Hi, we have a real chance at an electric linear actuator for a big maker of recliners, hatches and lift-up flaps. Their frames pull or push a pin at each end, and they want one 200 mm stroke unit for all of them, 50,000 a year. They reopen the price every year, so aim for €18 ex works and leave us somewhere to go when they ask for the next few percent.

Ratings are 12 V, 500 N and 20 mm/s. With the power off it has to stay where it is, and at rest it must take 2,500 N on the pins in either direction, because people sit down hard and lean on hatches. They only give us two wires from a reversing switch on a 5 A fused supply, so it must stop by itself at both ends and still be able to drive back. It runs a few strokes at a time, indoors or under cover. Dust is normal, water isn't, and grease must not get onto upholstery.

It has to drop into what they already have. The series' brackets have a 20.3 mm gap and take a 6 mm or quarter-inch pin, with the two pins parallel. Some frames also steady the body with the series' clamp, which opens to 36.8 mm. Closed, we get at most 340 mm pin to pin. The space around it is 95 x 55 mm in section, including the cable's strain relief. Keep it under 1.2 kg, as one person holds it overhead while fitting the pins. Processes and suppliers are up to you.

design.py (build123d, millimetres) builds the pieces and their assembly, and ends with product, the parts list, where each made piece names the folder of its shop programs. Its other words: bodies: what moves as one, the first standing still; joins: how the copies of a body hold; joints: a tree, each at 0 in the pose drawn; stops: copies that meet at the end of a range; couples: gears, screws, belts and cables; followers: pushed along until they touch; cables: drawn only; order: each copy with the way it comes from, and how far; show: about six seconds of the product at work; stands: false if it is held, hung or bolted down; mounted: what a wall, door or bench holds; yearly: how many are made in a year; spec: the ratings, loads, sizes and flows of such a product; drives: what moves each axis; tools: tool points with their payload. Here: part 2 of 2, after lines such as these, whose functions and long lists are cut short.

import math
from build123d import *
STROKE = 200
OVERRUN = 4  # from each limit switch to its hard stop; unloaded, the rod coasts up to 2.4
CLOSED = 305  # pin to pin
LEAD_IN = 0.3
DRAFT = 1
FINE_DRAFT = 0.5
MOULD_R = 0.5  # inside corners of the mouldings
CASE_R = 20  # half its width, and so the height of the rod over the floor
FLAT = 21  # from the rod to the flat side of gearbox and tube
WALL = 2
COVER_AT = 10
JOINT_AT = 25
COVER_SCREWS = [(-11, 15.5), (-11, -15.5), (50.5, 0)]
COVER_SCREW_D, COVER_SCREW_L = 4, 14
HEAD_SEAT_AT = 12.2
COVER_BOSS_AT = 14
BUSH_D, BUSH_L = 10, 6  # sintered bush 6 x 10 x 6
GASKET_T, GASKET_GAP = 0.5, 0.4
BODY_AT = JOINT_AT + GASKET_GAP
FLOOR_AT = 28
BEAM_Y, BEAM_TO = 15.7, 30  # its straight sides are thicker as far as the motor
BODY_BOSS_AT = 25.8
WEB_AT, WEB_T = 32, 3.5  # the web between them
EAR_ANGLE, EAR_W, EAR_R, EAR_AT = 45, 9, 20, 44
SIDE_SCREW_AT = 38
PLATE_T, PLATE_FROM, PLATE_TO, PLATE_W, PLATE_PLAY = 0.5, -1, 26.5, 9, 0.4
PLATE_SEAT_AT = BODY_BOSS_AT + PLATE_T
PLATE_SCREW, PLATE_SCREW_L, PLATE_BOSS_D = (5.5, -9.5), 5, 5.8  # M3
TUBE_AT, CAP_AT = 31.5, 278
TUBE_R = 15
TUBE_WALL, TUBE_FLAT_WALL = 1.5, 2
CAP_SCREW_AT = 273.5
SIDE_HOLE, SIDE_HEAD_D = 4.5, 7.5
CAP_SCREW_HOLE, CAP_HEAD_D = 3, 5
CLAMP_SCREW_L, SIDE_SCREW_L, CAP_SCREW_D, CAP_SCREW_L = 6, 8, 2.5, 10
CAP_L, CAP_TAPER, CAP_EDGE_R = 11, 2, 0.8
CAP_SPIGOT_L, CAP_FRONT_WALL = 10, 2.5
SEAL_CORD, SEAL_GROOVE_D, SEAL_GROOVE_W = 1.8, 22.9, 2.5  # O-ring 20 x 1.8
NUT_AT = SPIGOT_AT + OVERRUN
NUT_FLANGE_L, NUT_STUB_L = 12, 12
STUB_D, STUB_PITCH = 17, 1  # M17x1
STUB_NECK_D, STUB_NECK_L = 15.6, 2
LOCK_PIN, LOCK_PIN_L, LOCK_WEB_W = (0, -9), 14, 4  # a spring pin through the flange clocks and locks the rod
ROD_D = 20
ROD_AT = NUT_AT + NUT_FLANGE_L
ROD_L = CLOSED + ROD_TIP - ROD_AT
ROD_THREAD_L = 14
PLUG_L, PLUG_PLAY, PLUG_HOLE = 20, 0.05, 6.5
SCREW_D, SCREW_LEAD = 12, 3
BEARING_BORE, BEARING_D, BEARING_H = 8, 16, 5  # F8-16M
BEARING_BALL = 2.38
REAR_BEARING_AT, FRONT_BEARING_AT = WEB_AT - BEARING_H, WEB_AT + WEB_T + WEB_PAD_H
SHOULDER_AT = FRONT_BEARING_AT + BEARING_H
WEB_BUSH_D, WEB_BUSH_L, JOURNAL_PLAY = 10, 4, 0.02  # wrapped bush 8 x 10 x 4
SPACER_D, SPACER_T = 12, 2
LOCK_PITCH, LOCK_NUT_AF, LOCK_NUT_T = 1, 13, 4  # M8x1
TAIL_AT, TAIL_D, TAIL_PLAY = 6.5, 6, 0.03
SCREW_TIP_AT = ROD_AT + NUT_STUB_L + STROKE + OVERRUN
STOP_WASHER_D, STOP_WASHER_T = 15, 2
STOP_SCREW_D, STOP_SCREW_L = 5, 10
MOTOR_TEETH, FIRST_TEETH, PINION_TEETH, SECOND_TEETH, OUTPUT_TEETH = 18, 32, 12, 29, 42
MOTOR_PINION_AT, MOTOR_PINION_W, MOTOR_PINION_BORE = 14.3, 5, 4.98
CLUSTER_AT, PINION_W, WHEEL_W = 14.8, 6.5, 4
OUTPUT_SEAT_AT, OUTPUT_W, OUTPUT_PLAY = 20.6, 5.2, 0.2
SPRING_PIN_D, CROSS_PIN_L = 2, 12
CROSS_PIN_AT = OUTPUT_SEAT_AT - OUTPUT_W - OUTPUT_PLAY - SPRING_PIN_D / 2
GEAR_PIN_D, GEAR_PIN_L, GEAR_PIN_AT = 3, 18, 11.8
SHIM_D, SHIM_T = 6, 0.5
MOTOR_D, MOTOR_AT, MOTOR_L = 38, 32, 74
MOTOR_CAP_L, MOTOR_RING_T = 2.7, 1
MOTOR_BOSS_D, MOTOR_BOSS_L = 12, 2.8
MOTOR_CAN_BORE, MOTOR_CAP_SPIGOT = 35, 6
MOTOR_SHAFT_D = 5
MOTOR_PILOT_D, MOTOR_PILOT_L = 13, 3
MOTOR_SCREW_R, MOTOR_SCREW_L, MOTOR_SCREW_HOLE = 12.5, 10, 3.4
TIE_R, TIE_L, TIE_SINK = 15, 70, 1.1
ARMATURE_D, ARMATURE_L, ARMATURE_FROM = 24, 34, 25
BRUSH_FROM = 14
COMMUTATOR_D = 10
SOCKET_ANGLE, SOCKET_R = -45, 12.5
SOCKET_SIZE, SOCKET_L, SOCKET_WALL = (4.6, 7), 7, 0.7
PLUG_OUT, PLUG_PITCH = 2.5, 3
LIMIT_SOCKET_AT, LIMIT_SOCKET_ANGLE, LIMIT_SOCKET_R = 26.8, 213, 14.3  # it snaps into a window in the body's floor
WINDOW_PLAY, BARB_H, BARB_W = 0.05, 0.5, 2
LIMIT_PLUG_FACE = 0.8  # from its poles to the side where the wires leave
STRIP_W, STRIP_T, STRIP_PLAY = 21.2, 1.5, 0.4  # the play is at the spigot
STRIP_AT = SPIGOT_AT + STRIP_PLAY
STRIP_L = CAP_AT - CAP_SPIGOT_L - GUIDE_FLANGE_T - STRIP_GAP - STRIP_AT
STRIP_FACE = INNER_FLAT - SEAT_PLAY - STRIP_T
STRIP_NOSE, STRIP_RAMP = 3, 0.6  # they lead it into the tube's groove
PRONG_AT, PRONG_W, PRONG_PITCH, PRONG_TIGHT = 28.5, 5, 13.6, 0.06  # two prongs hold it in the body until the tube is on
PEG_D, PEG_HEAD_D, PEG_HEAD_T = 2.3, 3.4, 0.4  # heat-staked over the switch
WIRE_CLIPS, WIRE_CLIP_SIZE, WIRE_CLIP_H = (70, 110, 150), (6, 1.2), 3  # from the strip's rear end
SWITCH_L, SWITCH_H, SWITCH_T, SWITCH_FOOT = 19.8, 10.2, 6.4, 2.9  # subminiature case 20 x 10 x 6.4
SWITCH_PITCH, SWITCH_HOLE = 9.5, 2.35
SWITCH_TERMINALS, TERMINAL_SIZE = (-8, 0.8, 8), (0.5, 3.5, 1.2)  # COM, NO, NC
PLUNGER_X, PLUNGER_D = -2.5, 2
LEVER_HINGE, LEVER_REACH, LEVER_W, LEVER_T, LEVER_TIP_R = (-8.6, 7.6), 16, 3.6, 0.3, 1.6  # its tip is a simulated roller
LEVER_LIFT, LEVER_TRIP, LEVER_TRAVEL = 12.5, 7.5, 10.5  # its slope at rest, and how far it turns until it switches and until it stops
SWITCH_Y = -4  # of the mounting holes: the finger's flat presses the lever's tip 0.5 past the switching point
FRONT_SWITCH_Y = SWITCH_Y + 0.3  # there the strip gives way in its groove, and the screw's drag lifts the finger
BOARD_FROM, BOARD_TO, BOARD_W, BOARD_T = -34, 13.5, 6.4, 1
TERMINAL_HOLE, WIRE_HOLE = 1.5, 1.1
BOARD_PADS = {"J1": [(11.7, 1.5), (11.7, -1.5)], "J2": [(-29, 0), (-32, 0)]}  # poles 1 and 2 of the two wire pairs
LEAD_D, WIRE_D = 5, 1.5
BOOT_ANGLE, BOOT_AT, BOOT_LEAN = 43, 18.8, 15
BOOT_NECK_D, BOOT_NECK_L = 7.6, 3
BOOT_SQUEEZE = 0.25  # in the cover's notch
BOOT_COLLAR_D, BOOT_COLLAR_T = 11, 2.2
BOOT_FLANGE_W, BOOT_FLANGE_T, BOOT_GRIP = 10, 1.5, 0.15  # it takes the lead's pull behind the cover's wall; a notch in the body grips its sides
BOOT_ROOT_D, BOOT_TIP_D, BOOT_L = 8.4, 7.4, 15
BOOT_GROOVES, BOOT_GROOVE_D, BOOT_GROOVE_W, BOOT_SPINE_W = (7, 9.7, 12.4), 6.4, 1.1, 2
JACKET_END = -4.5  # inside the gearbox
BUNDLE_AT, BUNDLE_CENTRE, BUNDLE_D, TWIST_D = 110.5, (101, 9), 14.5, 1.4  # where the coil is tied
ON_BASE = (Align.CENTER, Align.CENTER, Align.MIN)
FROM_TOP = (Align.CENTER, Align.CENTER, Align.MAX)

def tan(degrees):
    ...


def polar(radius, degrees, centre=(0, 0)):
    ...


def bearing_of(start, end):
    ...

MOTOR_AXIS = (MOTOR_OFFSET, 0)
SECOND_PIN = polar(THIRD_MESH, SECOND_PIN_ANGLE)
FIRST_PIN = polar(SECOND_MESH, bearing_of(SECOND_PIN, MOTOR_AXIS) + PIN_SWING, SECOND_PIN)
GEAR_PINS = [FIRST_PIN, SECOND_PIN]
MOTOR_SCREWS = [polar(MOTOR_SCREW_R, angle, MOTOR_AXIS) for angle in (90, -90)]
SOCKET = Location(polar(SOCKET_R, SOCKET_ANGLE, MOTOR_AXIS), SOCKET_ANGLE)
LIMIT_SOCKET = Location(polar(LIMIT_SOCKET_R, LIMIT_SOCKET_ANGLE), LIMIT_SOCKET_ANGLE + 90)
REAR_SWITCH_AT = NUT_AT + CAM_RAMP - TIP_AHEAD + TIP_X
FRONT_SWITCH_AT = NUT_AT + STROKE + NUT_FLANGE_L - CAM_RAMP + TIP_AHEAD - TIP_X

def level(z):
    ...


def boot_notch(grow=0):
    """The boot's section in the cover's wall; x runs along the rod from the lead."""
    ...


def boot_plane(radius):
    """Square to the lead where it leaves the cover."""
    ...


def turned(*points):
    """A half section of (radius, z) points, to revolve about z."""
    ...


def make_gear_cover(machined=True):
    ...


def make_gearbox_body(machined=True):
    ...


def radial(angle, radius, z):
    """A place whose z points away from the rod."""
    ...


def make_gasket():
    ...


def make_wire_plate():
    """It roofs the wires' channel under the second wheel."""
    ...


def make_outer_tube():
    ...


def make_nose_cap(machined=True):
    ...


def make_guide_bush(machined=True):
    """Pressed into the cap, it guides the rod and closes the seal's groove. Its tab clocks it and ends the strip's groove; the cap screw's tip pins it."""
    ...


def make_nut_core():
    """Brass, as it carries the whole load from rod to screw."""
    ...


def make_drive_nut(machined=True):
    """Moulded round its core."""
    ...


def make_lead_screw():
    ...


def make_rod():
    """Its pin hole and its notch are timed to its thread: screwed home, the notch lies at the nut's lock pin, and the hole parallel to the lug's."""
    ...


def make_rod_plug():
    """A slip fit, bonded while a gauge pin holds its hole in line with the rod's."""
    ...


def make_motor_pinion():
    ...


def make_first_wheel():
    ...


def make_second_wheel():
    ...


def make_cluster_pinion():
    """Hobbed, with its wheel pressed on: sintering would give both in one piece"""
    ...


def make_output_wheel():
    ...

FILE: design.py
def make_switch_strip(staked=True):
    """It lies along x, with its pegs up."""
    neck = PEG_D / 2 - SWITCH_T * tan(FINE_DRAFT)
    with BuildPart() as strip:
        with BuildSketch() as outline:
            Rectangle(STRIP_L, STRIP_W, align=(Align.MIN, Align.CENTER))
            chamfer(outline.vertices().group_by(Axis.X)[-1], STRIP_NOSE)
            with GridLocations(0, PRONG_PITCH, 1, 2):
                Rectangle(STRIP_AT - PRONG_AT, PRONG_W, align=(Align.MAX, Align.CENTER))
            fillet(outline.vertices(), MOULD_R)
        extrude(amount=-STRIP_T, taper=FINE_DRAFT)
        with BuildSketch(Plane.XZ):
            Polygon((STRIP_L - STRIP_NOSE, -STRIP_T), (STRIP_L, -STRIP_T), (STRIP_L, STRIP_RAMP - STRIP_T), align=None)
        extrude(amount=STRIP_W, both=True, mode=Mode.SUBTRACT)
        with Locations([(station - STRIP_AT, -up, SWITCH_T) for station, up in ((REAR_SWITCH_AT, SWITCH_Y), (FRONT_SWITCH_AT, FRONT_SWITCH_Y))]):
            with GridLocations(SWITCH_PITCH, 0, 2, 1):
                Cone(PEG_D / 2, neck, SWITCH_T, align=FROM_TOP)
                if staked:
                    Cylinder(PEG_HEAD_D / 2, PEG_HEAD_T, align=ON_BASE)
                else:  # as moulded: the head's volume stands above the switch, and tapers as a lead-in
                    Cone(neck, neck - 0.2, PEG_HEAD_T * (PEG_HEAD_D / 2 / (neck - 0.1)) ** 2, align=ON_BASE)
        with BuildSketch():  # the two wires are pressed in between these pairs of ribs
            with Locations([(x, -SWITCH_Y) for x in WIRE_CLIPS]):
                with GridLocations(0, 2 * WIRE_D + WIRE_CLIP_SIZE[1] - 0.3, 1, 2):
                    SlotOverall(*WIRE_CLIP_SIZE)
        extrude(amount=WIRE_CLIP_H, taper=DRAFT)
    return strip.part


def make_limit_board():
    """The switch stands on it, with the diode and the suppressor beside the switch."""
    with BuildPart() as board:
        with BuildSketch():
            with Locations(((BOARD_FROM + BOARD_TO) / 2, 0)):
                Rectangle(BOARD_TO - BOARD_FROM, BOARD_W)
            with Locations([(x, 0) for x in SWITCH_TERMINALS]):
                Circle(TERMINAL_HOLE / 2, mode=Mode.SUBTRACT)
            with Locations(BOARD_PADS["J1"] + BOARD_PADS["J2"]):
                Circle(WIRE_HOLE / 2, mode=Mode.SUBTRACT)
        extrude(amount=BOARD_T)
    return board.part


def make_boot():
    """z runs along the lead, from the middle of the cover's wall. It is moulded onto the lead's jacket, and so anchors it."""
    wall = Plane.XY.rotated((0, -BOOT_LEAN, 0))
    with BuildPart() as grooves:
        with BuildSketch(Plane.XZ):
            with Locations([(BOOT_GROOVE_D / 2, z) for z in BOOT_GROOVES]):
                Rectangle(BOOT_ROOT_D, BOOT_GROOVE_W, align=(Align.MIN, Align.CENTER))
        revolve(axis=Axis.Z)
        Box(BOOT_SPINE_W, 4 * BOOT_ROOT_D, BOOT_L, align=ON_BASE, mode=Mode.SUBTRACT)
    with BuildPart() as boot:
        revolve(turned((0, 3), (BOOT_ROOT_D / 2, 3), (BOOT_TIP_D / 2, BOOT_L), (0, BOOT_L)), Axis.Z)
        add(grooves.part, mode=Mode.SUBTRACT)
        extrude(wall * boot_notch(BOOT_SQUEEZE), amount=BOOT_NECK_L / 2, both=True)
        with BuildSketch(wall.offset(BOOT_NECK_L / 2)):  # the collar is round behind, and square at the joint
            Circle(BOOT_COLLAR_D / 2)
            Rectangle(BODY_AT - BOOT_AT, BOOT_COLLAR_D, align=(Align.MIN, Align.CENTER))
        extrude(amount=BOOT_COLLAR_T)
        with BuildSketch(wall.offset(-BOOT_NECK_L / 2)):
            RectangleRounded(BOOT_FLANGE_W, BOOT_FLANGE_W, 1.5)
        extrude(amount=-BOOT_FLANGE_T)
        Cylinder(LEAD_D / 2, 2 * BOOT_L, mode=Mode.SUBTRACT)
    return boot.part


def make_lead():
    """The length of the bought lead that lies in the boot's mould."""
    with BuildPart() as lead:
        with Locations((0, 0, JACKET_END)):
            Cylinder(LEAD_D / 2, BOOT_L + 1 - JACKET_END, align=ON_BASE)
    return lead.part


# Bought: the motor. z is 0 on its mounting face.


def motor_cap_section(boss_d, boss_l):
    """An end cap from its outer face inward, with its bearing's boss and its spigot in the can."""
    bore, inner, depth = MOTOR_SHAFT_D / 2 + 0.02, MOTOR_CAN_BORE / 2, MOTOR_CAP_L + MOTOR_CAP_SPIGOT
    return turned((bore, -boss_l), (boss_d / 2 - 0.4, -boss_l), (boss_d / 2, 0.4 - boss_l), (boss_d / 2, 0), (MOTOR_D / 2 - 0.5, 0), (MOTOR_D / 2, 0.5),
                  (MOTOR_D / 2, MOTOR_CAP_L), (inner, MOTOR_CAP_L), (inner, depth), (bore, depth))


def socket_section(inset):
    """A two-pole socket; its cut corners key the plug."""
    with BuildSketch() as section:
        Rectangle(SOCKET_SIZE[0] - 2 * inset, SOCKET_SIZE[1] - 2 * inset)
        chamfer(section.vertices().group_by(Axis.X)[-1], 1.2)
    return section.sketch


def make_motor_front_cap():
    socket = Location(polar(SOCKET_R, SOCKET_ANGLE), SOCKET_ANGLE)
    with BuildPart() as cap:
        revolve(motor_cap_section(MOTOR_PILOT_D - 0.04, MOTOR_PILOT_L), Axis.Z)
        with Locations([(0, side * MOTOR_SCREW_R) for side in (1, -1)]):
            Cylinder(1.5, MOTOR_SCREW_L - 2, align=ON_BASE, mode=Mode.SUBTRACT)
        with Locations([(side * TIE_R, 0, 1) for side in (1, -1)]):
            Cylinder(1.5, MOTOR_L, align=ON_BASE, mode=Mode.SUBTRACT)
        extrude(socket * socket_section(0), amount=-SOCKET_L)
        extrude(socket * level(-SOCKET_L).location * socket_section(SOCKET_WALL), amount=SOCKET_L - 1, mode=Mode.SUBTRACT)
    return cap.part


def make_motor_rear_cap():
    with BuildPart() as cap:
        revolve(motor_cap_section(MOTOR_BOSS_D, MOTOR_BOSS_L), Axis.Z)
        Cylinder(MOTOR_SHAFT_D / 2 + 1, MOTOR_BOSS_L, align=FROM_TOP)
        with Locations([(side * TIE_R, 0) for side in (1, -1)]):
            Cylinder(1.6, MOTOR_L, mode=Mode.SUBTRACT)
            Cylinder(3.1, 2 * TIE_SINK, mode=Mode.SUBTRACT)
    return cap.part


def ring(outer_d, inner_d, length):
    with BuildPart() as part:
        with BuildSketch():
            Circle(outer_d / 2)
            Circle(inner_d / 2, mode=Mode.SUBTRACT)
        extrude(amount=length)
    return part.part


def make_motor_can():
    return ring(MOTOR_D, MOTOR_CAN_BORE, MOTOR_L - 2 * (MOTOR_CAP_L + MOTOR_RING_T))


def make_motor_gasket():
    return ring(MOTOR_D, MOTOR_CAN_BORE, MOTOR_RING_T)


def make_motor_magnet():
    inner, outer, span = ARMATURE_D / 2 + 0.5, MOTOR_CAN_BORE / 2, 130
    with BuildPart() as magnet:
        revolve(turned((inner, 0), (outer, 0), (outer, ARMATURE_L), (inner, ARMATURE_L)).rotate(Axis.Z, 90 - span / 2), Axis.Z, span)
    return magnet.part


def make_motor_brush():
    with BuildPart() as brush:
        with BuildSketch():
            Rectangle(4, MOTOR_CAN_BORE / 2 - 3, align=(Align.CENTER, Align.MIN))
            Circle(COMMUTATOR_D / 2 + 0.02, mode=Mode.SUBTRACT)
        extrude(amount=BRUSH_FROM - MOTOR_CAP_L - MOTOR_CAP_SPIGOT)
    return brush.part


def make_motor_rotor():
    shaft, winding, stack_end = MOTOR_SHAFT_D / 2, ARMATURE_D / 2 - 2, ARMATURE_FROM + ARMATURE_L
    nose, thrust = MOTOR_PINION_AT - MOTOR_AT, MOTOR_CAP_L + MOTOR_CAP_SPIGOT + 0.1
    with BuildPart() as rotor:
        revolve(turned(
            (0, nose), (shaft - LEAD_IN, nose), (shaft, nose + LEAD_IN), (shaft, thrust), (COMMUTATOR_D / 2, thrust), (COMMUTATOR_D / 2, ARMATURE_FROM - 7), (winding, ARMATURE_FROM - 4),
            (winding, stack_end + 3), (COMMUTATOR_D / 2, MOTOR_L - thrust), (shaft, MOTOR_L - thrust), (shaft, MOTOR_L - 0.5), (0, MOTOR_L - 0.5)), Axis.Z)
        with BuildSketch(level(ARMATURE_FROM)):
            Circle(ARMATURE_D / 2)
            with PolarLocations(ARMATURE_D / 2, 7):
                Rectangle(3, 2, mode=Mode.SUBTRACT)
        extrude(amount=ARMATURE_L)
    return rotor.part


def make_motor_plug():
    with BuildPart() as plug:
        extrude(socket_section(SOCKET_WALL + 0.05), amount=SOCKET_L - 1)
        extrude(socket_section(0), amount=-PLUG_OUT)
    return plug.part


def make_limit_plug():
    with BuildPart() as plug:
        extrude(socket_section(SOCKET_WALL + 0.05), amount=SOCKET_L - 1)
        with Locations((LIMIT_PLUG_FACE, 0)):
            Box(SOCKET_SIZE[0] / 2 + LIMIT_PLUG_FACE, SOCKET_SIZE[1], PLUG_OUT, align=(Align.MAX, Align.CENTER, Align.MAX))
    return plug.part


def make_limit_socket():
    """z is 0 at its mouth. The body's floor lies between its two barbs and its lip."""
    side, catch = SOCKET_SIZE[0] / 2, FLOOR_AT - LIMIT_SOCKET_AT
    with BuildPart() as socket:
        extrude(socket_section(0), amount=SOCKET_L)
        with BuildSketch(Plane.XZ):
            Polygon((-side, 0), (side, 0), (side + BARB_H, catch), (-side - BARB_H, catch), align=None)
        extrude(amount=BARB_W)
        with Locations((-side, -SOCKET_SIZE[1] / 2, TUBE_AT - LIMIT_SOCKET_AT)):
            Box(0.8, 2.5, 1, align=(Align.MAX, Align.MIN, Align.MIN))
        extrude(socket_section(SOCKET_WALL), amount=SOCKET_L - 1, mode=Mode.SUBTRACT)
    return socket.part


# Bought: switches, bearings, seals and fasteners


def make_switch_case():
    top = SWITCH_H - SWITCH_FOOT
    with BuildPart() as case:
        with Locations((0, top - SWITCH_H / 2, SWITCH_T / 2)):
            Box(SWITCH_L, SWITCH_H, SWITCH_T)
        chamfer(case.edges().filter_by(Axis.Z), 0.4)
        with GridLocations(SWITCH_PITCH, 0, 2, 1):
            Cylinder(SWITCH_HOLE / 2, SWITCH_T, align=ON_BASE, mode=Mode.SUBTRACT)
        with Locations((PLUNGER_X, top - 1.4, SWITCH_T / 2)):
            Box(PLUNGER_D + 0.9, 2.8, PLUNGER_D + 0.1, mode=Mode.SUBTRACT)  # the plunger's guide
        with Locations((*LEVER_HINGE, SWITCH_T / 2)):
            Cylinder(0.65, LEVER_W + 0.2, mode=Mode.SUBTRACT)  # groove for the lever's hinge
        with BuildSketch(level(SWITCH_T - 1.2)):
            with Locations((0, top - SWITCH_H / 2)):
                Rectangle(SWITCH_L, SWITCH_H)
                Rectangle(SWITCH_L - 0.4, SWITCH_H - 0.4, mode=Mode.SUBTRACT)
        extrude(amount=0.15, mode=Mode.SUBTRACT)  # joint of case and cover
    return case.part


def make_switch_lever():
    """With the plunger, which follows it."""
    under, foot = LEVER_HINGE[1] + (PLUNGER_X - LEVER_HINGE[0]) * tan(LEVER_LIFT) - 0.1, SWITCH_H - SWITCH_FOOT - 1
    with BuildPart() as lever:
        with BuildSketch(level((SWITCH_T - LEVER_W) / 2)):
            with Locations(Location(LEVER_HINGE, LEVER_LIFT)):
                with Locations((LEVER_REACH, 0)):
                    Circle(LEVER_TIP_R)
                    Circle(LEVER_TIP_R - LEVER_T, mode=Mode.SUBTRACT)
                    Rectangle(3 * LEVER_TIP_R, 2 * LEVER_TIP_R, align=(Align.CENTER, Align.MAX), mode=Mode.SUBTRACT)
                Rectangle(LEVER_REACH - LEVER_TIP_R + LEVER_T, LEVER_T, align=(Align.MIN, Align.CENTER))
                Circle(0.6)
        extrude(amount=LEVER_W)
        with Locations(Location((PLUNGER_X, under, SWITCH_T / 2), (90, 0, 0))):
            Cylinder(PLUNGER_D / 2, under - foot, align=ON_BASE)
    return lever.part


def make_switch_terminals():
    with BuildPart() as terminals:
        with Locations([(x, -SWITCH_FOOT - TERMINAL_SIZE[1] / 2, SWITCH_T / 2) for x in SWITCH_TERMINALS]):
            Box(*TERMINAL_SIZE)
    return terminals.part


def bearing_washer(outer_d, inner_d):
    """A thrust bearing's washer; z is 0 on its back."""
    with BuildPart() as washer:
        add(ring(outer_d, inner_d, (BEARING_H - 0.55 * BEARING_BALL) / 2))
        chamfer(washer.faces().sort_by(Axis.Z)[0].edges(), 0.2)
        with Locations((0, 0, BEARING_H / 2 + 0.02 * BEARING_BALL - 0.01)):
            Torus((BEARING_BORE + BEARING_D) / 4, 0.52 * BEARING_BALL, mode=Mode.SUBTRACT)
    return washer.part


def make_housing_washer():
    return bearing_washer(BEARING_D, BEARING_BORE + 0.2)


def make_shaft_washer():
    return bearing_washer(BEARING_D - 0.2, BEARING_BORE)


def make_ball_cage():
    track = (BEARING_BORE + BEARING_D) / 4
    with BuildPart() as cage:
        Cylinder(track + 0.7 * BEARING_BALL, 0.35 * BEARING_BALL)
        Hole(track - 0.7 * BEARING_BALL)
        Torus(track, BEARING_BALL / 2)
    return cage.part


def make_web_bush():
    with BuildPart() as bush:
        add(ring(WEB_BUSH_D, BEARING_BORE, WEB_BUSH_L))
        chamfer(bush.edges().filter_by(GeomType.CIRCLE), 0.2)
        Box(0.2, WEB_BUSH_D, WEB_BUSH_L, align=(Align.CENTER, Align.MAX, Align.MIN), mode=Mode.SUBTRACT)  # the joint
    return bush.part


def make_spacer():
    return ring(SPACER_D, BEARING_BORE + 0.1, SPACER_T)


def make_shim():
    return ring(SHIM_D, GEAR_PIN_D + 0.06, SHIM_T)


def make_stop_washer():
    return ring(STOP_WASHER_D, STOP_SCREW_D + 0.3, STOP_WASHER_T)


def make_tail_bush():
    with BuildPart() as bush:
        add(ring(BUSH_D, TAIL_D, BUSH_L))
        chamfer(bush.edges().filter_by(GeomType.CIRCLE), LEAD_IN)
    return bush.part


def make_lock_nut():
    flats, corners = LOCK_NUT_AF / 2, LOCK_NUT_AF / math.sqrt(3)
    with BuildPart() as nut:
        with BuildSketch():
            RegularPolygon(corners, 6)
        extrude(amount=LOCK_NUT_T)
        revolve(turned((BEARING_BORE / 2, 0), (flats - 0.1, 0), (corners + 0.1, 0.7), (corners + 0.1, LOCK_NUT_T - 0.7), (flats - 0.1, LOCK_NUT_T), (BEARING_BORE / 2, LOCK_NUT_T)), Axis.Z, mode=Mode.INTERSECT)
    return nut.part


def make_gear_pin():
    with BuildPart() as pin:
        Cylinder(GEAR_PIN_D / 2, GEAR_PIN_L, align=ON_BASE)
        chamfer(pin.edges().filter_by(GeomType.CIRCLE), LEAD_IN)
    return pin.part


def spring_pin(length):
    with BuildPart() as pin:
        Cylinder(SPRING_PIN_D / 2, length)
        chamfer(pin.edges().filter_by(GeomType.CIRCLE), 0.2)
        Hole(SPRING_PIN_D / 2 - 0.4)
        Box(SPRING_PIN_D, 0.24, length, align=(Align.MIN, Align.CENTER, Align.CENTER), mode=Mode.SUBTRACT)
    return pin.part


def make_cross_pin():
    return spring_pin(CROSS_PIN_L)


def make_lock_pin():
    return spring_pin(LOCK_PIN_L)


def make_rod_seal():
    with BuildPart() as seal:
        Torus((ROD_D + SEAL_CORD) / 2, SEAL_CORD / 2)
    return seal.part


def cross_recess(d, top):
    """The recess in the head of a screw of diameter d."""
    with BuildPart() as recess:
        with BuildSketch(level(top)):
            Rectangle(1.1 * d, 0.22 * d)
            Rectangle(0.22 * d, 1.1 * d)
        extrude(amount=-0.55 * d)
        with Locations((0, 0, top)):
            Cone(0.2 * d, 0.54 * d, 0.55 * d, align=FROM_TOP, mode=Mode.INTERSECT)
    return recess.part


def pan_screw(d, length):
    """ISO 7045; z is 0 under the head."""
    head_d, head_h = {3: (5.6, 2.4), 4: (8, 3.1), 5: (9.5, 3.7)}[d]
    with BuildPart() as screw:
        Cylinder(head_d / 2, head_h, align=ON_BASE)
        fillet(screw.faces().sort_by(Axis.Z)[-1].edges(), 0.6 * head_h)
        Cylinder(d / 2, length, align=FROM_TOP)
        chamfer(screw.faces().sort_by(Axis.Z)[0].edges(), 0.12 * d)
        add(cross_recess(d, head_h), mode=Mode.SUBTRACT)
    return screw.part


def countersunk_screw(d, length, head_d):
    """z is 0 on top of the head."""
    with BuildPart() as screw:
        revolve(turned((0, 0), (head_d / 2, 0), (d / 2, (d - head_d) / 2), (d / 2, 0.5 - length), (d / 2 - 0.5, -length), (0, -length)), Axis.Z)
        add(cross_recess(d, 0), mode=Mode.SUBTRACT)
    return screw.part


def make_cover_screw():
    return pan_screw(COVER_SCREW_D, COVER_SCREW_L)


def make_motor_screw():
    return pan_screw(3, MOTOR_SCREW_L)


def make_motor_tie_screw():
    return pan_screw(3, TIE_L)


def make_clamp_screw():
    return pan_screw(3, CLAMP_SCREW_L)


def make_plate_screw():
    return pan_screw(3, PLATE_SCREW_L)


def make_stop_screw():
    return pan_screw(STOP_SCREW_D, STOP_SCREW_L)


def make_side_screw():
    return countersunk_screw(4, SIDE_SCREW_L, SIDE_HEAD_D)


def make_cap_screw():
    return countersunk_screw(CAP_SCREW_D, CAP_SCREW_L, CAP_HEAD_D)


# Places in the product: x along the rod, y toward the motor, z up


def spot(station, across=0, up=0):
    return [station, across, CASE_R + up]


def along(station, centre=(0, 0), turn=0):
    """A piece with its z toward the rod's tip."""
    return Location(Plane(spot(station, *centre), x_dir=(0, 1, 0), z_dir=(1, 0, 0))) * Rot(Z=turn)


def backward(station, centre=(0, 0), turn=0):
    """A piece with its z toward the lug; its x points as in along()."""
    return along(station, centre, turn) * Rot(X=180)


def meshing(centre, teeth, mate, mate_teeth, mate_turn):
    """How far a gear is turned so that its teeth lie in its mate's gaps."""
    line = bearing_of(mate, centre)
    return line + 180 + 180 / teeth - (mate_turn - line) * mate_teeth / teeth


def switch_place(station, up, turn):
    return Location(Plane(spot(station, SWITCH_T / 2 - STRIP_FACE, up), x_dir=(1, 0, 0), z_dir=(0, -1, 0))) * Rot(Y=turn) * Pos(Z=-SWITCH_T / 2)


REAR_SWITCH, FRONT_SWITCH = switch_place(REAR_SWITCH_AT, SWITCH_Y, 180), switch_place(FRONT_SWITCH_AT, FRONT_SWITCH_Y, 0)
TRIPPED = Pos(*LEVER_HINGE) * Rot(Z=-LEVER_TRIP) * Pos(*LEVER_HINGE).inverse()
MOTOR_PLUG, LIMIT_PLUG = along(MOTOR_AT - SOCKET_L) * SOCKET, along(LIMIT_SOCKET_AT) * LIMIT_SOCKET
UNDER_SWITCH = Location((0, -SWITCH_FOOT - BOARD_T, SWITCH_T / 2), (-90, 0, 0))
BOOT = along(0) * boot_plane(CASE_R - BOOT_NECK_L / 2).location * Rot(Y=BOOT_LEAN)

if __name__ == "__main__":
    housing_washer, cage, shaft_washer, pinion, shim = make_housing_washer(), make_ball_cage(), make_shaft_washer(), make_cluster_pinion(), make_shim()
    case, lever, terminals, board = make_switch_case(), make_switch_lever(), make_switch_terminals(), make_limit_board()
    bearings = [backward(WEB_AT), along(FRONT_BEARING_AT)]
    cover_screw, motor_screw, clamp_screw, tie_screw = make_cover_screw(), make_motor_screw(), make_clamp_screw(), make_motor_tie_screw()
    motor_gasket, magnet, brush, gear_pin = make_motor_gasket(), make_motor_magnet(), make_motor_brush(), make_gear_pin()
    cluster_end, motor_end = CLUSTER_AT + PINION_W + WHEEL_W, MOTOR_AT + MOTOR_L
    assembly = Compound(children=[
        along(0) * make_gearbox_body(),  # Gearbox body-1
        along(0) * make_gear_cover(),  # Gear cover-1
        along(JOINT_AT + (GASKET_GAP - GASKET_T) / 2) * make_gasket(),  # Gasket-1
        *[backward(HEAD_SEAT_AT, screw) * cover_screw for screw in COVER_SCREWS],  # Cover screw
        along(COVER_AT + WALL - BUSH_L) * make_tail_bush(),  # Tail bush-1
        BOOT * make_boot(),  # Boot-1
        BOOT * make_lead(),  # Lead-1
        along(BODY_BOSS_AT) * make_wire_plate(),  # Wire plate-1
        backward(BODY_BOSS_AT, PLATE_SCREW) * make_plate_screw(),  # Plate screw-1
        along(TUBE_AT) * make_outer_tube(),  # Outer tube-1
        along(0) * radial(180, FLAT, SIDE_SCREW_AT) * make_side_screw(),  # Side screw-1
        *[along(0) * radial(angle, TUBE_R + CLAMP_SCREW_L, SIDE_SCREW_AT) * clamp_screw for angle in (EAR_ANGLE, -EAR_ANGLE)],  # Clamp screw
        along(CAP_AT) * make_nose_cap(),  # Nose cap-1
        along(0) * radial(180, FLAT, CAP_SCREW_AT) * make_cap_screw(),  # Cap screw-1
        along(CAP_AT - CAP_SPIGOT_L) * make_guide_bush(),  # Guide bush-1
        along(CAP_AT + CAP_L - CAP_FRONT_WALL - SEAL_GROOVE_W / 2) * make_rod_seal(),  # Rod seal-1
        along(ROD_AT) * make_rod(),  # Rod-1
        along(ROD_AT + ROD_L - PLUG_L) * make_rod_plug(),  # Rod plug-1
        along(NUT_AT) * make_drive_nut(),  # Drive nut-1
        along(NUT_AT) * make_nut_core(),  # Nut core-1
        along(NUT_AT + LOCK_PIN_L / 2, LOCK_PIN) * make_lock_pin(),  # Lock pin-1
        along(SHOULDER_AT) * make_lead_screw(),  # Lead screw-1
        along(SCREW_TIP_AT) * make_stop_washer(),  # Stop washer-1
        along(SCREW_TIP_AT + STOP_WASHER_T) * make_stop_screw(),  # Stop screw-1
        *[place * housing_washer for place in bearings],  # Housing washer
        *[place * Pos(Z=BEARING_H / 2) * cage for place in bearings],  # Ball cage
        *[place * Pos(Z=BEARING_H) * Rot(X=180) * shaft_washer for place in bearings],  # Shaft washer
        along((WEB_AT + FRONT_BEARING_AT - WEB_BUSH_L) / 2) * make_web_bush(),  # Web bush-1
        backward(REAR_BEARING_AT) * make_spacer(),  # Spacer-1
        backward(REAR_BEARING_AT - SPACER_T) * make_lock_nut(),  # Lock nut-1
        backward(OUTPUT_SEAT_AT) * make_output_wheel(),  # Output wheel-1
        Location(spot(CROSS_PIN_AT), (0, 0, 90)) * make_cross_pin(),  # Cross pin-1
        *[along(GEAR_PIN_AT, pin) * gear_pin for pin in GEAR_PINS],  # Gear pin
        *[along(station, pin) * shim for station in (cluster_end, COVER_BOSS_AT) for pin in GEAR_PINS],  # Shim
        backward(cluster_end, FIRST_PIN, meshing(FIRST_PIN, PINION_TEETH, SECOND_PIN, SECOND_TEETH, 0)) * pinion,  # Cluster pinion-1
        along(CLUSTER_AT, SECOND_PIN, meshing(SECOND_PIN, PINION_TEETH, (0, 0), OUTPUT_TEETH, 0)) * pinion,  # Cluster pinion-2
        along(CLUSTER_AT, FIRST_PIN) * make_first_wheel(),  # First wheel-1
        along(CLUSTER_AT + PINION_W, SECOND_PIN) * make_second_wheel(),  # Second wheel-1
        along(MOTOR_PINION_AT, MOTOR_AXIS, meshing(MOTOR_AXIS, MOTOR_TEETH, FIRST_PIN, FIRST_TEETH, 0)) * make_motor_pinion(),  # Motor pinion-1
        along(MOTOR_AT, MOTOR_AXIS) * make_motor_front_cap(),  # Motor front cap-1
        along(MOTOR_AT + MOTOR_CAP_L + MOTOR_RING_T, MOTOR_AXIS) * make_motor_can(),  # Motor can-1
        backward(motor_end, MOTOR_AXIS) * make_motor_rear_cap(),  # Motor rear cap-1
        *[along(station, MOTOR_AXIS) * motor_gasket for station in (MOTOR_AT + MOTOR_CAP_L, motor_end - MOTOR_CAP_L - MOTOR_RING_T)],  # Motor gasket
        *[along(MOTOR_AT + ARMATURE_FROM, MOTOR_AXIS, turn) * magnet for turn in (0, 180)],  # Motor magnet
        *[along(MOTOR_AT + MOTOR_CAP_L + MOTOR_CAP_SPIGOT, MOTOR_AXIS, turn) * brush for turn in (0, 180)],  # Motor brush
        *[along(motor_end - TIE_SINK, polar(TIE_R, turn, MOTOR_AXIS)) * tie_screw for turn in (0, 180)],  # Motor tie screw
        along(MOTOR_AT, MOTOR_AXIS) * make_motor_rotor(),  # Motor rotor-1
        *[backward(FLOOR_AT, screw) * motor_screw for screw in MOTOR_SCREWS],  # Motor screw
        MOTOR_PLUG * make_motor_plug(),  # Motor plug-1
        LIMIT_PLUG * make_limit_plug(),  # Limit plug-1
        LIMIT_PLUG * make_limit_socket(),  # Limit socket-1
        Location(spot(STRIP_AT, -STRIP_FACE), (-90, 0, 0)) * make_switch_strip(),  # Switch strip-1
        *[place * case for place in (REAR_SWITCH, FRONT_SWITCH)],  # Limit switch
        *[place * terminals for place in (REAR_SWITCH, FRONT_SWITCH)],  # Switch terminals
        REAR_SWITCH * TRIPPED * lever,  # Switch lever-1
        FRONT_SWITCH * lever,  # Switch lever-2
        *[place * UNDER_SWITCH * board for place in (REAR_SWITCH, FRONT_SWITCH)],  # Limit board
    ])


def thread(male, d, pitch, start, end):
    return {"male": male, "d": d, "pitch": pitch, "from": list(start), "to": list(end)}


def made(folder, material, finish, **more):
    return {"folder": folder, "material": material, "finish": finish, **more}


def bought(name, material, finish, grams, **more):
    return {"bought": name, "material": material, "finish": finish, "grams": grams, **more}


def hinge(name, centre, station):
    return {"name": name, "type": "hinge", "on": "frame", "moves": name, "at": spot(station, *centre), "axis": [1, 0, 0]}


def put(copies, way, travel, **more):
    return {"put": copies.split(", "), "from": way, "travel": travel, **more}


def cable(d, finish, points, first=None, last=None):
    """A smooth run through points; first and last are its directions at the ends."""
    legs = [Vector(b) - Vector(a) for a, b in zip(points, points[1:])]
    ways = [Vector(first or legs[0]), *(a.normalized() * b.length + b.normalized() * a.length for a, b in zip(legs, legs[1:])), Vector(last or legs[-1])]
    return {"d": d, "finish": finish, "through": [["frame", list(point), list(way.normalized())] for point, way in zip(points, ways)]}


def at(place, *point):
    return tuple((place * Pos(*point)).position)


def heading(place, *way):
    return tuple(Vector(at(place, *way)) - place.position)


def pad(switch, pair, pole):
    """A wire's hole in a limit board, on the switch's side."""
    return at(switch * UNDER_SWITCH, *BOARD_PADS[pair][pole - 1], BOARD_T)


def motor_pole(side):
    return at(MOTOR_PLUG, 0, side * PLUG_PITCH / 2, -PLUG_OUT)


def limit_pole(side):
    return at(LIMIT_PLUG, LIMIT_PLUG_FACE, side * PLUG_PITCH / 2, -PLUG_OUT / 2)


def socket_pole(side):
    return at(LIMIT_PLUG, 0, side * PLUG_PITCH / 2, SOCKET_L)


def in_channel(lane):
    """A wire's run under the wire plate; lane 0 lies at the wall."""
    return [spot((PLATE_SEAT_AT + FLOOR_AT) / 2, x, 1 + lane * WIRE_D - BEAM_Y) for x in (PLATE_TO - 0.5, PLATE_TO - 3, PLATE_SCREW[0] + 2, PLATE_SCREW[0] - 2)]


def inside(*points):
    return [spot(*point) for point in points]


def on_strip(side):
    """A wire's run through the strip's clips."""
    stations = [STRIP_AT + x for x in (WIRE_CLIPS[0] - 8, *WIRE_CLIPS, WIRE_CLIPS[-1] + 8)]
    return [spot(station, WIRE_D / 2 + 0.1 - STRIP_FACE, SWITCH_Y + side * WIRE_D / 2) for station in stations]


OUT_OF_BOOT, INTO_BOOT, INTO_LIMIT_PLUG = heading(BOOT, 0, 0, 1), heading(BOOT, 0, 0, -1), heading(LIMIT_PLUG, -1, 0, 0)
LINK_TOP = at(FRONT_SWITCH * UNDER_SWITCH, BOARD_PADS["J1"][0][0], 0, BOARD_T + BOARD_PADS["J1"][0][1])

LEAD_COIL = [  # a metre of lead, tied in a figure of eight
    (31.5, 64, 46.5), (46, 68.5, 47), (64.5, 76.5, 41), (88, 88.5, 35), (110.5, 98, 32.5), (134, 88.5, 28), (154, 80, 23.5), (175, 75.5, 24.5), (191.5, 81.5, 28),
    (198.5, 95.5, 33), (191, 112.5, 36.5), (169.5, 120, 38.5), (142, 111.5, 41.5), (110.5, 103.5, 33), (90.5, 98.5, 35), (71.5, 88.5, 42), (54, 91, 45.5), (44, 103.5, 43.5),
    (46, 118, 37), (57.5, 126, 31.5), (81, 121, 28), (110.5, 105.5, 28), (137, 95.5, 34), (162, 88, 37.5), (179, 89, 34), (193, 100.5, 25), (193, 118, 14), (181, 130, 9.5),
    (162, 133, 10), (138, 122, 15), (110.5, 102, 24.5), (90.5, 98.5, 21), (73.5, 88.5, 22.5), (60, 84, 25.5), (44, 88.5, 26), (36.5, 103.5, 23.5), (42, 117, 21.5),
    (60.5, 124.5, 21.5), (85.5, 110.5, 29), (110.5, 96.5, 27), (132.5, 98.5, 22.5), (159, 96.5, 20.5), (176, 99, 18.5), (187.5, 102.5, 17)]
BLACK_IN_BAY = [(17.8, 44, 7.9), (16.5, 45.2, -0.1), (16.8, 45.6, -3), (18.7, 45.6, -6.3)]
RED_IN_BAY = [(16, 44, 7.3), (15, 45.2, -0.3), (15.7, 45.7, -7), (15.8, 41.5, -12.4), (18.1, 37, -14.4), (22.2, 33.9, -14.9), (26, 30.2, -14.6)]
BLUE_IN_BAY = [(18.8, 41.9, -10.4), (17.3, 38, -11.9), (19, 34.6, -13.1), (21.6, 32.6, -13.5), (25.5, 29.8, -13.2)]
RED_PAST_POST = [(27, -2, -14.2), (25.8, -6.7, -12.4), (25.7, -8.1, -12.1)]
BLUE_PAST_POST = [(27.1, -1.7, -12.4), (26.3, -6.3, -10.9)]
RED_IN_TUBE = [(41.2, -14.5, -5.4), (43.3, -15, -5.2)]
BLUE_IN_TUBE = [(40.9, -12.9, -5.4), (43.1, -13, -5.1)]
RED_END = [(186.5, 101.3, 17), (203, 101, 13), (226, 90, 9), (231, 87.5, 8)]
BLACK_END = [(186, 103, 17), (203, 104.5, 13), (216, 100.5, 11), (226.5, 95.5, 9), (231.5, 92, 8)]

MOTOR = "brushed DC motor 38 x 74, 12 V, 6000 rpm unloaded, 0.06 N m at 4 A"
SWITCH = "subminiature microswitch with simulated roller lever, 20 x 10, 10 A 250 V, 10 A 14 V DC, PCB"
BEARING = "thrust ball bearing F8-16M, 8 x 16 x 5, C 3.9 kN, C0 5 kN"
GEAR_STEEL, WHEEL_STEEL, SILVER = "case-hardening steel 16MnCr5", "alloy steel 42CrMo4", "#b9bbbe paint"
FRONT, REAR, SIDE, ABOVE = [1, 0, 0], [-1, 0, 0], [0, -1, 0], [0, 0, 1]
MOTOR_PARTS = "Motor can-1, Motor front cap-1, Motor rear cap-1, Motor gasket-1, Motor gasket-2, Motor magnet-1, Motor magnet-2, Motor brush-1, Motor brush-2, Motor tie screw-1, Motor tie screw-2, Motor rotor-1"

product = {
    "name": "Electric linear actuator, 12 V, 200 mm stroke, 500 N",
    "yearly": 50000,
    "pieces": {
        "Gearbox body": made("gearbox_body", "zinc", SILVER),
        "Gear cover": made("gear_cover", "zinc", SILVER),
        "Gasket": made("gasket", "rubber NBR", "black rubber"),
        "Boot": made("boot", "TPE", "black rubber"),
        "Wire plate": made("wire_plate", "galvanised steel DX51D", "zinc steel"),
        "Outer tube": made("outer_tube", "aluminium 6063-T6", "anodised aluminium"),
        "Nose cap": made("nose_cap", "PA6", "black plastic"),
        "Guide bush": made("guide_bush", "acetal (POM)", "black plastic"),
        "Rod": made("rod", "aluminium 6063-T6", "anodised aluminium", threads=[thread(False, STUB_D, STUB_PITCH, (0, 0, 0), (0, 0, ROD_THREAD_L))]),
        "Rod plug": made("rod_plug", "aluminium 6061-T6", "anodised aluminium"),
        "Drive nut": made("drive_nut", "acetal (POM)", "white plastic"),
        "Nut core": made("nut_core", "brass CW614N", "brass", threads=[thread(True, STUB_D, STUB_PITCH, (0, 0, NUT_FLANGE_L + STUB_NECK_L), (0, 0, NUT_FLANGE_L + NUT_STUB_L))]),
        "Lead screw": made("lead_screw", "steel C45", "steel"),
        "Motor pinion": made("motor_pinion", GEAR_STEEL, "steel"),
        "Cluster pinion": made("cluster_pinion", GEAR_STEEL, "steel"),
        "First wheel": made("first_wheel", WHEEL_STEEL, "steel"),
        "Second wheel": made("second_wheel", WHEEL_STEEL, "steel"),
        "Output wheel": made("output_wheel", WHEEL_STEEL, "steel"),
        "Switch strip": made("switch_strip", "ABS", "white plastic", set=True),
        "Limit board": made("limit_board", "FR4", "#8a4020 plastic"),
        "Motor can": bought(MOTOR, "steel", "#a9adb3 paint", 88),
        "Motor front cap": bought(MOTOR, "aluminium", "aluminium", 20, threads=[
            *(thread(False, 3, 0.5, (0, y, 0), (0, y, MOTOR_SCREW_L - 2)) for y in (MOTOR_SCREW_R, -MOTOR_SCREW_R)),
            *(thread(False, 3, 0.5, (x, 0, 1), (x, 0, MOTOR_CAP_L + MOTOR_CAP_SPIGOT)) for x in (TIE_R, -TIE_R))]),
        "Motor rear cap": bought(MOTOR, "aluminium", "aluminium", 20),
        "Motor gasket": bought(MOTOR, "fibre", "#8b3a32 plastic", 0.2),
        "Motor magnet": bought(MOTOR, "ferrite", "dark grey plastic", 27),
        "Motor brush": bought(MOTOR, "carbon", "black plastic", 0.6),
        "Motor tie screw": bought(MOTOR, "steel", "zinc steel", 4, threads=[thread(True, 3, 0.5, (0, 0, 10 - TIE_L), (0, 0, -TIE_L))]),
        "Motor rotor": bought(MOTOR, "steel", "steel", 108),
        "Motor plug": bought("keyed crimp plug, 2 poles, 3 mm pitch, 8.5 A", "pa66", "white plastic", 0.4),
        "Limit plug": bought("keyed crimp plug, side entry, 2 poles, 3 mm pitch, 8.5 A", "pa66", "white plastic", 0.4),
        "Limit socket": bought("keyed snap-in panel socket, crimp, 2 poles, 3 mm pitch, 8.5 A", "pa66", "white plastic", 0.4),
        "Lead": bought("two-core lead 2 x 0.5 mm2, 5 mm TPE jacket", "TPE", "black rubber", 0.8),
        "Limit switch": bought(SWITCH, "pbt", "#7a3418 plastic", 1.3),
        "Switch lever": bought(SWITCH, "stainless steel 301", "stainless steel", 0.17),
        "Switch terminals": bought(SWITCH, "brass", "silver-plated", 0.07),
        "Housing washer": bought(BEARING, "bearing steel 100Cr6", "ground steel", 1.9),
        "Ball cage": bought(BEARING, "bearing steel 100Cr6 balls in a pressed steel cage", "bright steel", 1.1),
        "Shaft washer": bought(BEARING, "bearing steel 100Cr6", "ground steel", 1.9),
        "Web bush": bought("wrapped composite bush 8 x 10 x 4", "mild steel strip with sintered bronze and PTFE lining", "tin-plated steel", 0.85),
        "Spacer": bought("spacer ring 8 x 12 x 2, steel", "steel", "steel", 1),
        "Lock nut": {"bought": "ISO4035 M8x1"},
        "Tail bush": bought("sintered bronze bush 6 x 10 x 6", "sintered bronze SINT-A50, oil-soaked", "bronze", 2),
        "Gear pin": bought("hardened dowel pin 3 m6 x 18, steel, ISO 8734", "hardened steel, 60 HRC", "ground steel", 1),
        "Shim": bought("shim ring 3 x 6 x 0.5, steel, DIN 988", "steel strip, cold rolled", "steel", 0.08),
        "Cross pin": bought("slotted spring pin ISO 8752 2 x 12, heavy duty, 2.82 kN", "spring steel", "oiled spring steel", 0.18),
        "Lock pin": bought("slotted spring pin ISO 8752 2 x 14, heavy duty, 2.82 kN", "spring steel", "oiled spring steel", 0.2),
        "Stop washer": bought("heavy washer DIN 7349 M5, 15 x 2, zinc steel", "mild steel", "zinc steel", 2.4),
        "Rod seal": {"bought": "ORING 20x1.8", "material": "rubber NBR", "finish": "black rubber"},
        "Cover screw": {"bought": f"ISO7045 M{COVER_SCREW_D}x{COVER_SCREW_L}", "finish": "zinc steel"},
        "Motor screw": {"bought": f"ISO7045 M3x{MOTOR_SCREW_L}", "finish": "zinc steel"},
        "Clamp screw": {"bought": f"ISO7045 M3x{CLAMP_SCREW_L}", "finish": "zinc steel"},
        "Plate screw": {"bought": f"ISO7045 M3x{PLATE_SCREW_L}", "finish": "zinc steel"},
        "Stop screw": {"bought": f"ISO7045 M{STOP_SCREW_D}x{STOP_SCREW_L}", "finish": "zinc steel"},
        "Side screw": bought("countersunk cross-recess screw ISO 7046 M4x8", "steel", "zinc steel", 0.9, threads=[thread(True, 4, 0.7, (0, 0, -TUBE_FLAT_WALL), (0, 0, -SIDE_SCREW_L))]),
        "Cap screw": bought("countersunk cross-recess thread-forming screw for plastics 2.5 x 10", "steel", "zinc steel", 0.4, threads=[thread(True, CAP_SCREW_D, -1.1, (0, 0, -TUBE_FLAT_WALL), (0, 0, -CAP_SCREW_L))]),
    },
    "bodies": {
        "frame": ["Gearbox body-1"],
        "rod": ["Rod-1", "Rod plug-1", "Drive nut-1", "Nut core-1", "Lock pin-1"],
        "screw": ["Lead screw-1", "Stop washer-1", "Stop screw-1", "Shaft washer-1", "Shaft washer-2", "Spacer-1", "Lock nut-1", "Output wheel-1", "Cross pin-1"],
        "second cluster": ["Cluster pinion-2", "Second wheel-1"],
        "first cluster": ["Cluster pinion-1", "First wheel-1"],
        "rotor": ["Motor rotor-1", "Motor pinion-1"],
        "rear lever": ["Switch lever-1"],
        "front lever": ["Switch lever-2"],
    },
    "joins": [
        ["Rod plug-1", "Rod-1", "glue"],  # retaining compound, on bare metal
        ["Lock pin-1", "Drive nut-1", "press"],
        ["Motor pinion-1", "Motor rotor-1", "press"],
        ["First wheel-1", "Cluster pinion-1", "press"],
        ["Second wheel-1", "Cluster pinion-2", "press"],
        ["Cross pin-1", "Lead screw-1", "press"],
        ["Tail bush-1", "Gear cover-1", "press"],  # the bush is sold oversize, r6
        ["Guide bush-1", "Nose cap-1", "press"],
        ["Web bush-1", "Gearbox body-1", "press"],  # it is sold oversize, and takes its size from the bore
        ["Switch strip-1", "Gearbox body-1", "press"],
        ["Limit socket-1", "Gearbox body-1", "snap"],
        ["Boot-1", "Lead-1", "overmould"],
        ["Drive nut-1", "Nut core-1", "overmould"],
        *[[f"Gear pin-{k}", "Gearbox body-1", "press"] for k in (1, 2)],
        # Thread lock of medium strength, which hand tools undo
        *[[copy, "Lead screw-1", "glue"] for copy in ("Lock nut-1", "Stop screw-1")],
        *[[f"Motor screw-{k}", "Motor front cap-1", "glue"] for k in (1, 2)],
        *[[copy, "Gearbox body-1", "glue"] for copy in ("Clamp screw-1", "Clamp screw-2", "Side screw-1", "Plate screw-1", "Cover screw-1", "Cover screw-2", "Cover screw-3")],
        *[["Switch strip-1", f"Limit switch-{k}", "stake"] for k in (1, 2)],
        *[[f"Switch terminals-{k}", f"Limit board-{k}", "solder"] for k in (1, 2)],
        *[[plug, socket, "press"] for plug, socket in (("Motor plug-1", "Motor front cap-1"), ("Limit plug-1", "Limit socket-1"))],  # each latches in its socket
    ],
    "joints": [
        {"name": "stroke", "type": "slide", "on": "frame", "moves": "rod", "at": spot(CAP_AT), "axis": FRONT, "range": [-OVERRUN, STROKE + OVERRUN]},
        hinge("screw", (0, 0), WEB_AT + WEB_T / 2),
        hinge("second cluster", SECOND_PIN, CLUSTER_AT + PINION_W),
        hinge("first cluster", FIRST_PIN, CLUSTER_AT + PINION_W),
        hinge("rotor", MOTOR_AXIS, MOTOR_AT),
        *[{"name": name, "type": "hinge", "on": "frame", "moves": name, "at": list(at(place, *LEVER_HINGE, SWITCH_T / 2)), "axis": list(heading(place, 0, 0, -1)), "range": [-pressed, LEVER_TRAVEL - pressed]}
          for name, place, pressed in (("rear lever", REAR_SWITCH, LEVER_TRIP), ("front lever", FRONT_SWITCH, 0))],
    ],
    "stops": [
        {"joint": "stroke", "at": -OVERRUN, "between": ["Drive nut-1", "Gearbox body-1"]},
        {"joint": "stroke", "at": STROKE + OVERRUN, "between": ["Nut core-1", "Stop washer-1"]},
    ],
    "couples": [
        {"follows": "screw", "drive": "stroke", "ratio": -360 / SCREW_LEAD, "between": ["Lead screw-1", "Nut core-1"]},
        {"follows": "second cluster", "drive": "screw", "ratio": -OUTPUT_TEETH / PINION_TEETH, "between": ["Cluster pinion-2", "Output wheel-1"]},
        {"follows": "first cluster", "drive": "second cluster", "ratio": -SECOND_TEETH / PINION_TEETH, "between": ["Cluster pinion-1", "Second wheel-1"]},
        {"follows": "rotor", "drive": "first cluster", "ratio": -FIRST_TEETH / MOTOR_TEETH, "between": ["Motor pinion-1", "First wheel-1"]},
    ],
    "followers": [
        {"joint": "rear lever", "between": ["Switch lever-1", "Drive nut-1"], "toward": -1},
        {"joint": "front lever", "between": ["Switch lever-2", "Drive nut-1"], "toward": -1},
    ],
    # Thread, gears and thrust bearings run in plastic-safe lithium grease with PTFE, NLGI 2, which should keep the brass thread's friction at 0.10 to 0.15, to be tested.
    # At 0.15: 0.06 N m x 15.04 x 0.8 for the gears x 0.364 for the screw gives 550 N, less 40 N for the nut's flanks and the seal. At 0.10 the screw still locks itself, but narrowly.
    # The motor stalls at twice that. The speed is that without load; at full thrust it is about half.
    "drives": [{"joint": "stroke", "by": ["Motor can-1", "Motor rotor-1"], "rated": 510, "peak": 1000, "speed": 20}],
    "tools": [{"on": "Rod-1", "at": spot(CLOSED), "payload_kg": 51}],
    # Supply: one rail, 12 V from an outside source through a reversing switch and a 5 A fuse; 1 A lightly loaded, 4 A at full thrust, 8 A at the start.
    # Motor: the black core goes straight to its plug; the red core goes to the limit plug, through both limit boards, and comes back blue. All wires are 0.5 mm2.
    # Rear limit switch: the limit socket's pair on its J1, yellow and blue pair on its J2. Front limit switch: that pair on its J2, a link across its J1.
    # Each 10 A switch opens at its end of the stroke, and a suppressor across it clamps the winding's kick at 29 V.
    # The 10 A, 1000 V rectifiers across the two switches face opposite ways and let the rod leave. Black to plus extends the rod.
    # There is no encoder, fan or stop button: the outside switch cuts the drive. Nor is there a brake yet, though it needs one: the screw's 5.2 degree lead angle locks only narrowly, and vibration could make it creep.
    "cables": [
        cable(LEAD_D, "black rubber", [at(BOOT, 0, 0, BOOT_L + 1), *LEAD_COIL], OUT_OF_BOOT),
        cable(TWIST_D, "light grey plastic", [spot(BUNDLE_AT + angle / 900, *polar((BUNDLE_D + TWIST_D) / 2, angle - 110, BUNDLE_CENTRE)) for angle in range(0, 391, 30)]),
        cable(WIRE_D, "red plastic", RED_END[:-1]),
        cable(WIRE_D, "black plastic", BLACK_END[:-1]),
        cable(1, "tin", RED_END[-2:]),
        cable(1, "tin", BLACK_END[-2:]),
        cable(WIRE_D, "black plastic", [at(BOOT, 0.8, 0, JACKET_END), *inside(*BLACK_IN_BAY), motor_pole(1)], INTO_BOOT, FRONT),
        cable(WIRE_D, "red plastic", [at(BOOT, -0.8, 0, JACKET_END), *inside(*RED_IN_BAY), *in_channel(0), *inside(*RED_PAST_POST), limit_pole(-1)], INTO_BOOT, INTO_LIMIT_PLUG),
        cable(WIRE_D, "blue plastic", [motor_pole(-1), *inside(*BLUE_IN_BAY), *in_channel(1), *inside(*BLUE_PAST_POST), limit_pole(1)], REAR, INTO_LIMIT_PLUG),
        cable(WIRE_D, "red plastic", [socket_pole(-1), *inside(*RED_IN_TUBE), pad(REAR_SWITCH, "J1", 1)], FRONT, (1, 0, -1)),
        cable(WIRE_D, "blue plastic", [socket_pole(1), *inside(*BLUE_IN_TUBE), pad(REAR_SWITCH, "J1", 2)], FRONT, (1, 0, -1)),
        cable(WIRE_D, "yellow plastic", [pad(REAR_SWITCH, "J2", 1), spot(93.5, -14.8, -3.4), *on_strip(1), spot(215.5, -14.8, -3.4), pad(FRONT_SWITCH, "J2", 1)], (1, 0, 1.5), (1, 0, -1.5)),
        cable(WIRE_D, "blue plastic", [pad(REAR_SWITCH, "J2", 2), spot(95.5, -14.9, -5.1), *on_strip(-1), spot(213.5, -14.9, -5.1), pad(FRONT_SWITCH, "J2", 2)], (1, 0, 1), (1, 0, -1)),
        cable(0.5, "tin", [pad(FRONT_SWITCH, "J1", 1), LINK_TOP, pad(FRONT_SWITCH, "J1", 2)], ABOVE, (0, 0, -1)),
    ],
    "order": [
        {"put": ["Gearbox body-1"]},
        put("Web bush-1", REAR, 30),
        put("Gear pin-1, Gear pin-2", REAR, 20),
        # Strip, switches and socket are wired and tested aside, and go in together
        *[{"group": f"switch {k}", "steps": [{"put": [f"Limit switch-{k}", f"Switch terminals-{k}", f"Switch lever-{k}"]}, put(f"Limit board-{k}", [0, 0, -1], 10)]} for k in (1, 2)],
        {"group": "strip", "steps": [{"put": ["Switch strip-1"]}, put("@switch 1", [0, 1, 0], 12), put("@switch 2", [0, 1, 0], 12)]},
        put("Limit socket-1", FRONT, 20),
        put("@strip", FRONT, 20),
        {"group": "rod", "steps": [{"put": ["Rod-1"]}, put("Rod plug-1", FRONT, 25)]},
        {"group": "nut", "steps": [{"put": ["Nut core-1"]}, put("Drive nut-1", REAR, 25)]},
        {"group": "spindle", "steps": [
            {"put": ["Lead screw-1"]},  # the whole thread is greased, and the nut's relief and grooves are packed: 3 g
            put("@nut", FRONT, 231, lead=SCREW_LEAD, at=spot(NUT_AT)),
            put("Stop washer-1", FRONT, 10),
            put("Stop screw-1", FRONT, 20),
            put("@rod", FRONT, 230),  # its last 12 mm are screwed on
            put("Lock pin-1", REAR, 60),
            put("Shaft washer-2, Ball cage-2, Housing washer-2", REAR, 40)]},  # greased
        {"put": ["@spindle"], "path": [[50, 0, 0], [0, 0, 40]]},
        put("Housing washer-1, Ball cage-1, Shaft washer-1", REAR, 30),  # greased
        put("Spacer-1", REAR, 30),
        put("Lock nut-1", REAR, 30),  # run up until the bearings have no play
        put("Outer tube-1", FRONT, 290),
        put("Side screw-1", SIDE, 15),
        *[put(f"Clamp screw-{k}", [0, *polar(1, angle)], 12) for k, angle in ((1, EAR_ANGLE), (2, -EAR_ANGLE))],
        {"group": "nose", "steps": [{"put": ["Nose cap-1"]}, put("Rod seal-1", REAR, 25), put("Guide bush-1", REAR, 25)]},
        put("@nose", FRONT, 55),
        put("Cap screw-1", SIDE, 15),
        {"group": "motor", "steps": [{"put": MOTOR_PARTS.split(", ")}, put("Motor pinion-1", REAR, 10)]},
        put("@motor", FRONT, 35),
        put("Motor screw-1, Motor screw-2", REAR, 30),
        put("Gasket-1", REAR, 25),
        # The lead comes with its boot and both plugs; its wires are laid and covered in plain view, before the gears go in
        {"group": "lead", "steps": [{"put": ["Lead-1"]}, put("Boot-1", list(OUT_OF_BOOT), 25)]},
        put("@lead", REAR, 25),
        put("Motor plug-1, Limit plug-1", REAR, 30),
        put("Wire plate-1", REAR, 25),
        put("Plate screw-1", REAR, 30),
        put("Shim-1, Shim-2", REAR, 20),
        {"group": "second cluster", "steps": [{"put": ["Cluster pinion-2"]}, put("Second wheel-1", FRONT, 8)]},
        put("@second cluster", REAR, 25),
        {"group": "first cluster", "steps": [{"put": ["Cluster pinion-1"]}, put("First wheel-1", REAR, 8)]},
        put("@first cluster", REAR, 25),
        put("Shim-3, Shim-4", REAR, 12),
        put("Output wheel-1", REAR, 20),  # all teeth and both pins are greased: 2 g
        put("Cross pin-1", ABOVE, 30),
        {"group": "cover", "steps": [{"put": ["Gear cover-1"]}, put("Tail bush-1", FRONT, 25)]},
        put("@cover", REAR, 30),
        put("Cover screw-1, Cover screw-2, Cover screw-3", REAR, 40),
    ],
    "show": [{"move": {"stroke": STROKE}, "seconds": 4, "steady": True}, {"move": {"stroke": 0}, "seconds": 4, "steady": True}],
    # It hangs between two pins; only the lug's is named, as the rod's moves with the load
    "stands": False,
    "mounted": ["Gear cover-1"],
    "spec": {"grams": 1040, "volts": 12, "watts": 48, "loads": [{"on": "Rod-1", "newtons": 2500, "way": way, "at": spot(CLOSED)} for way in (REAR, FRONT)]},
}
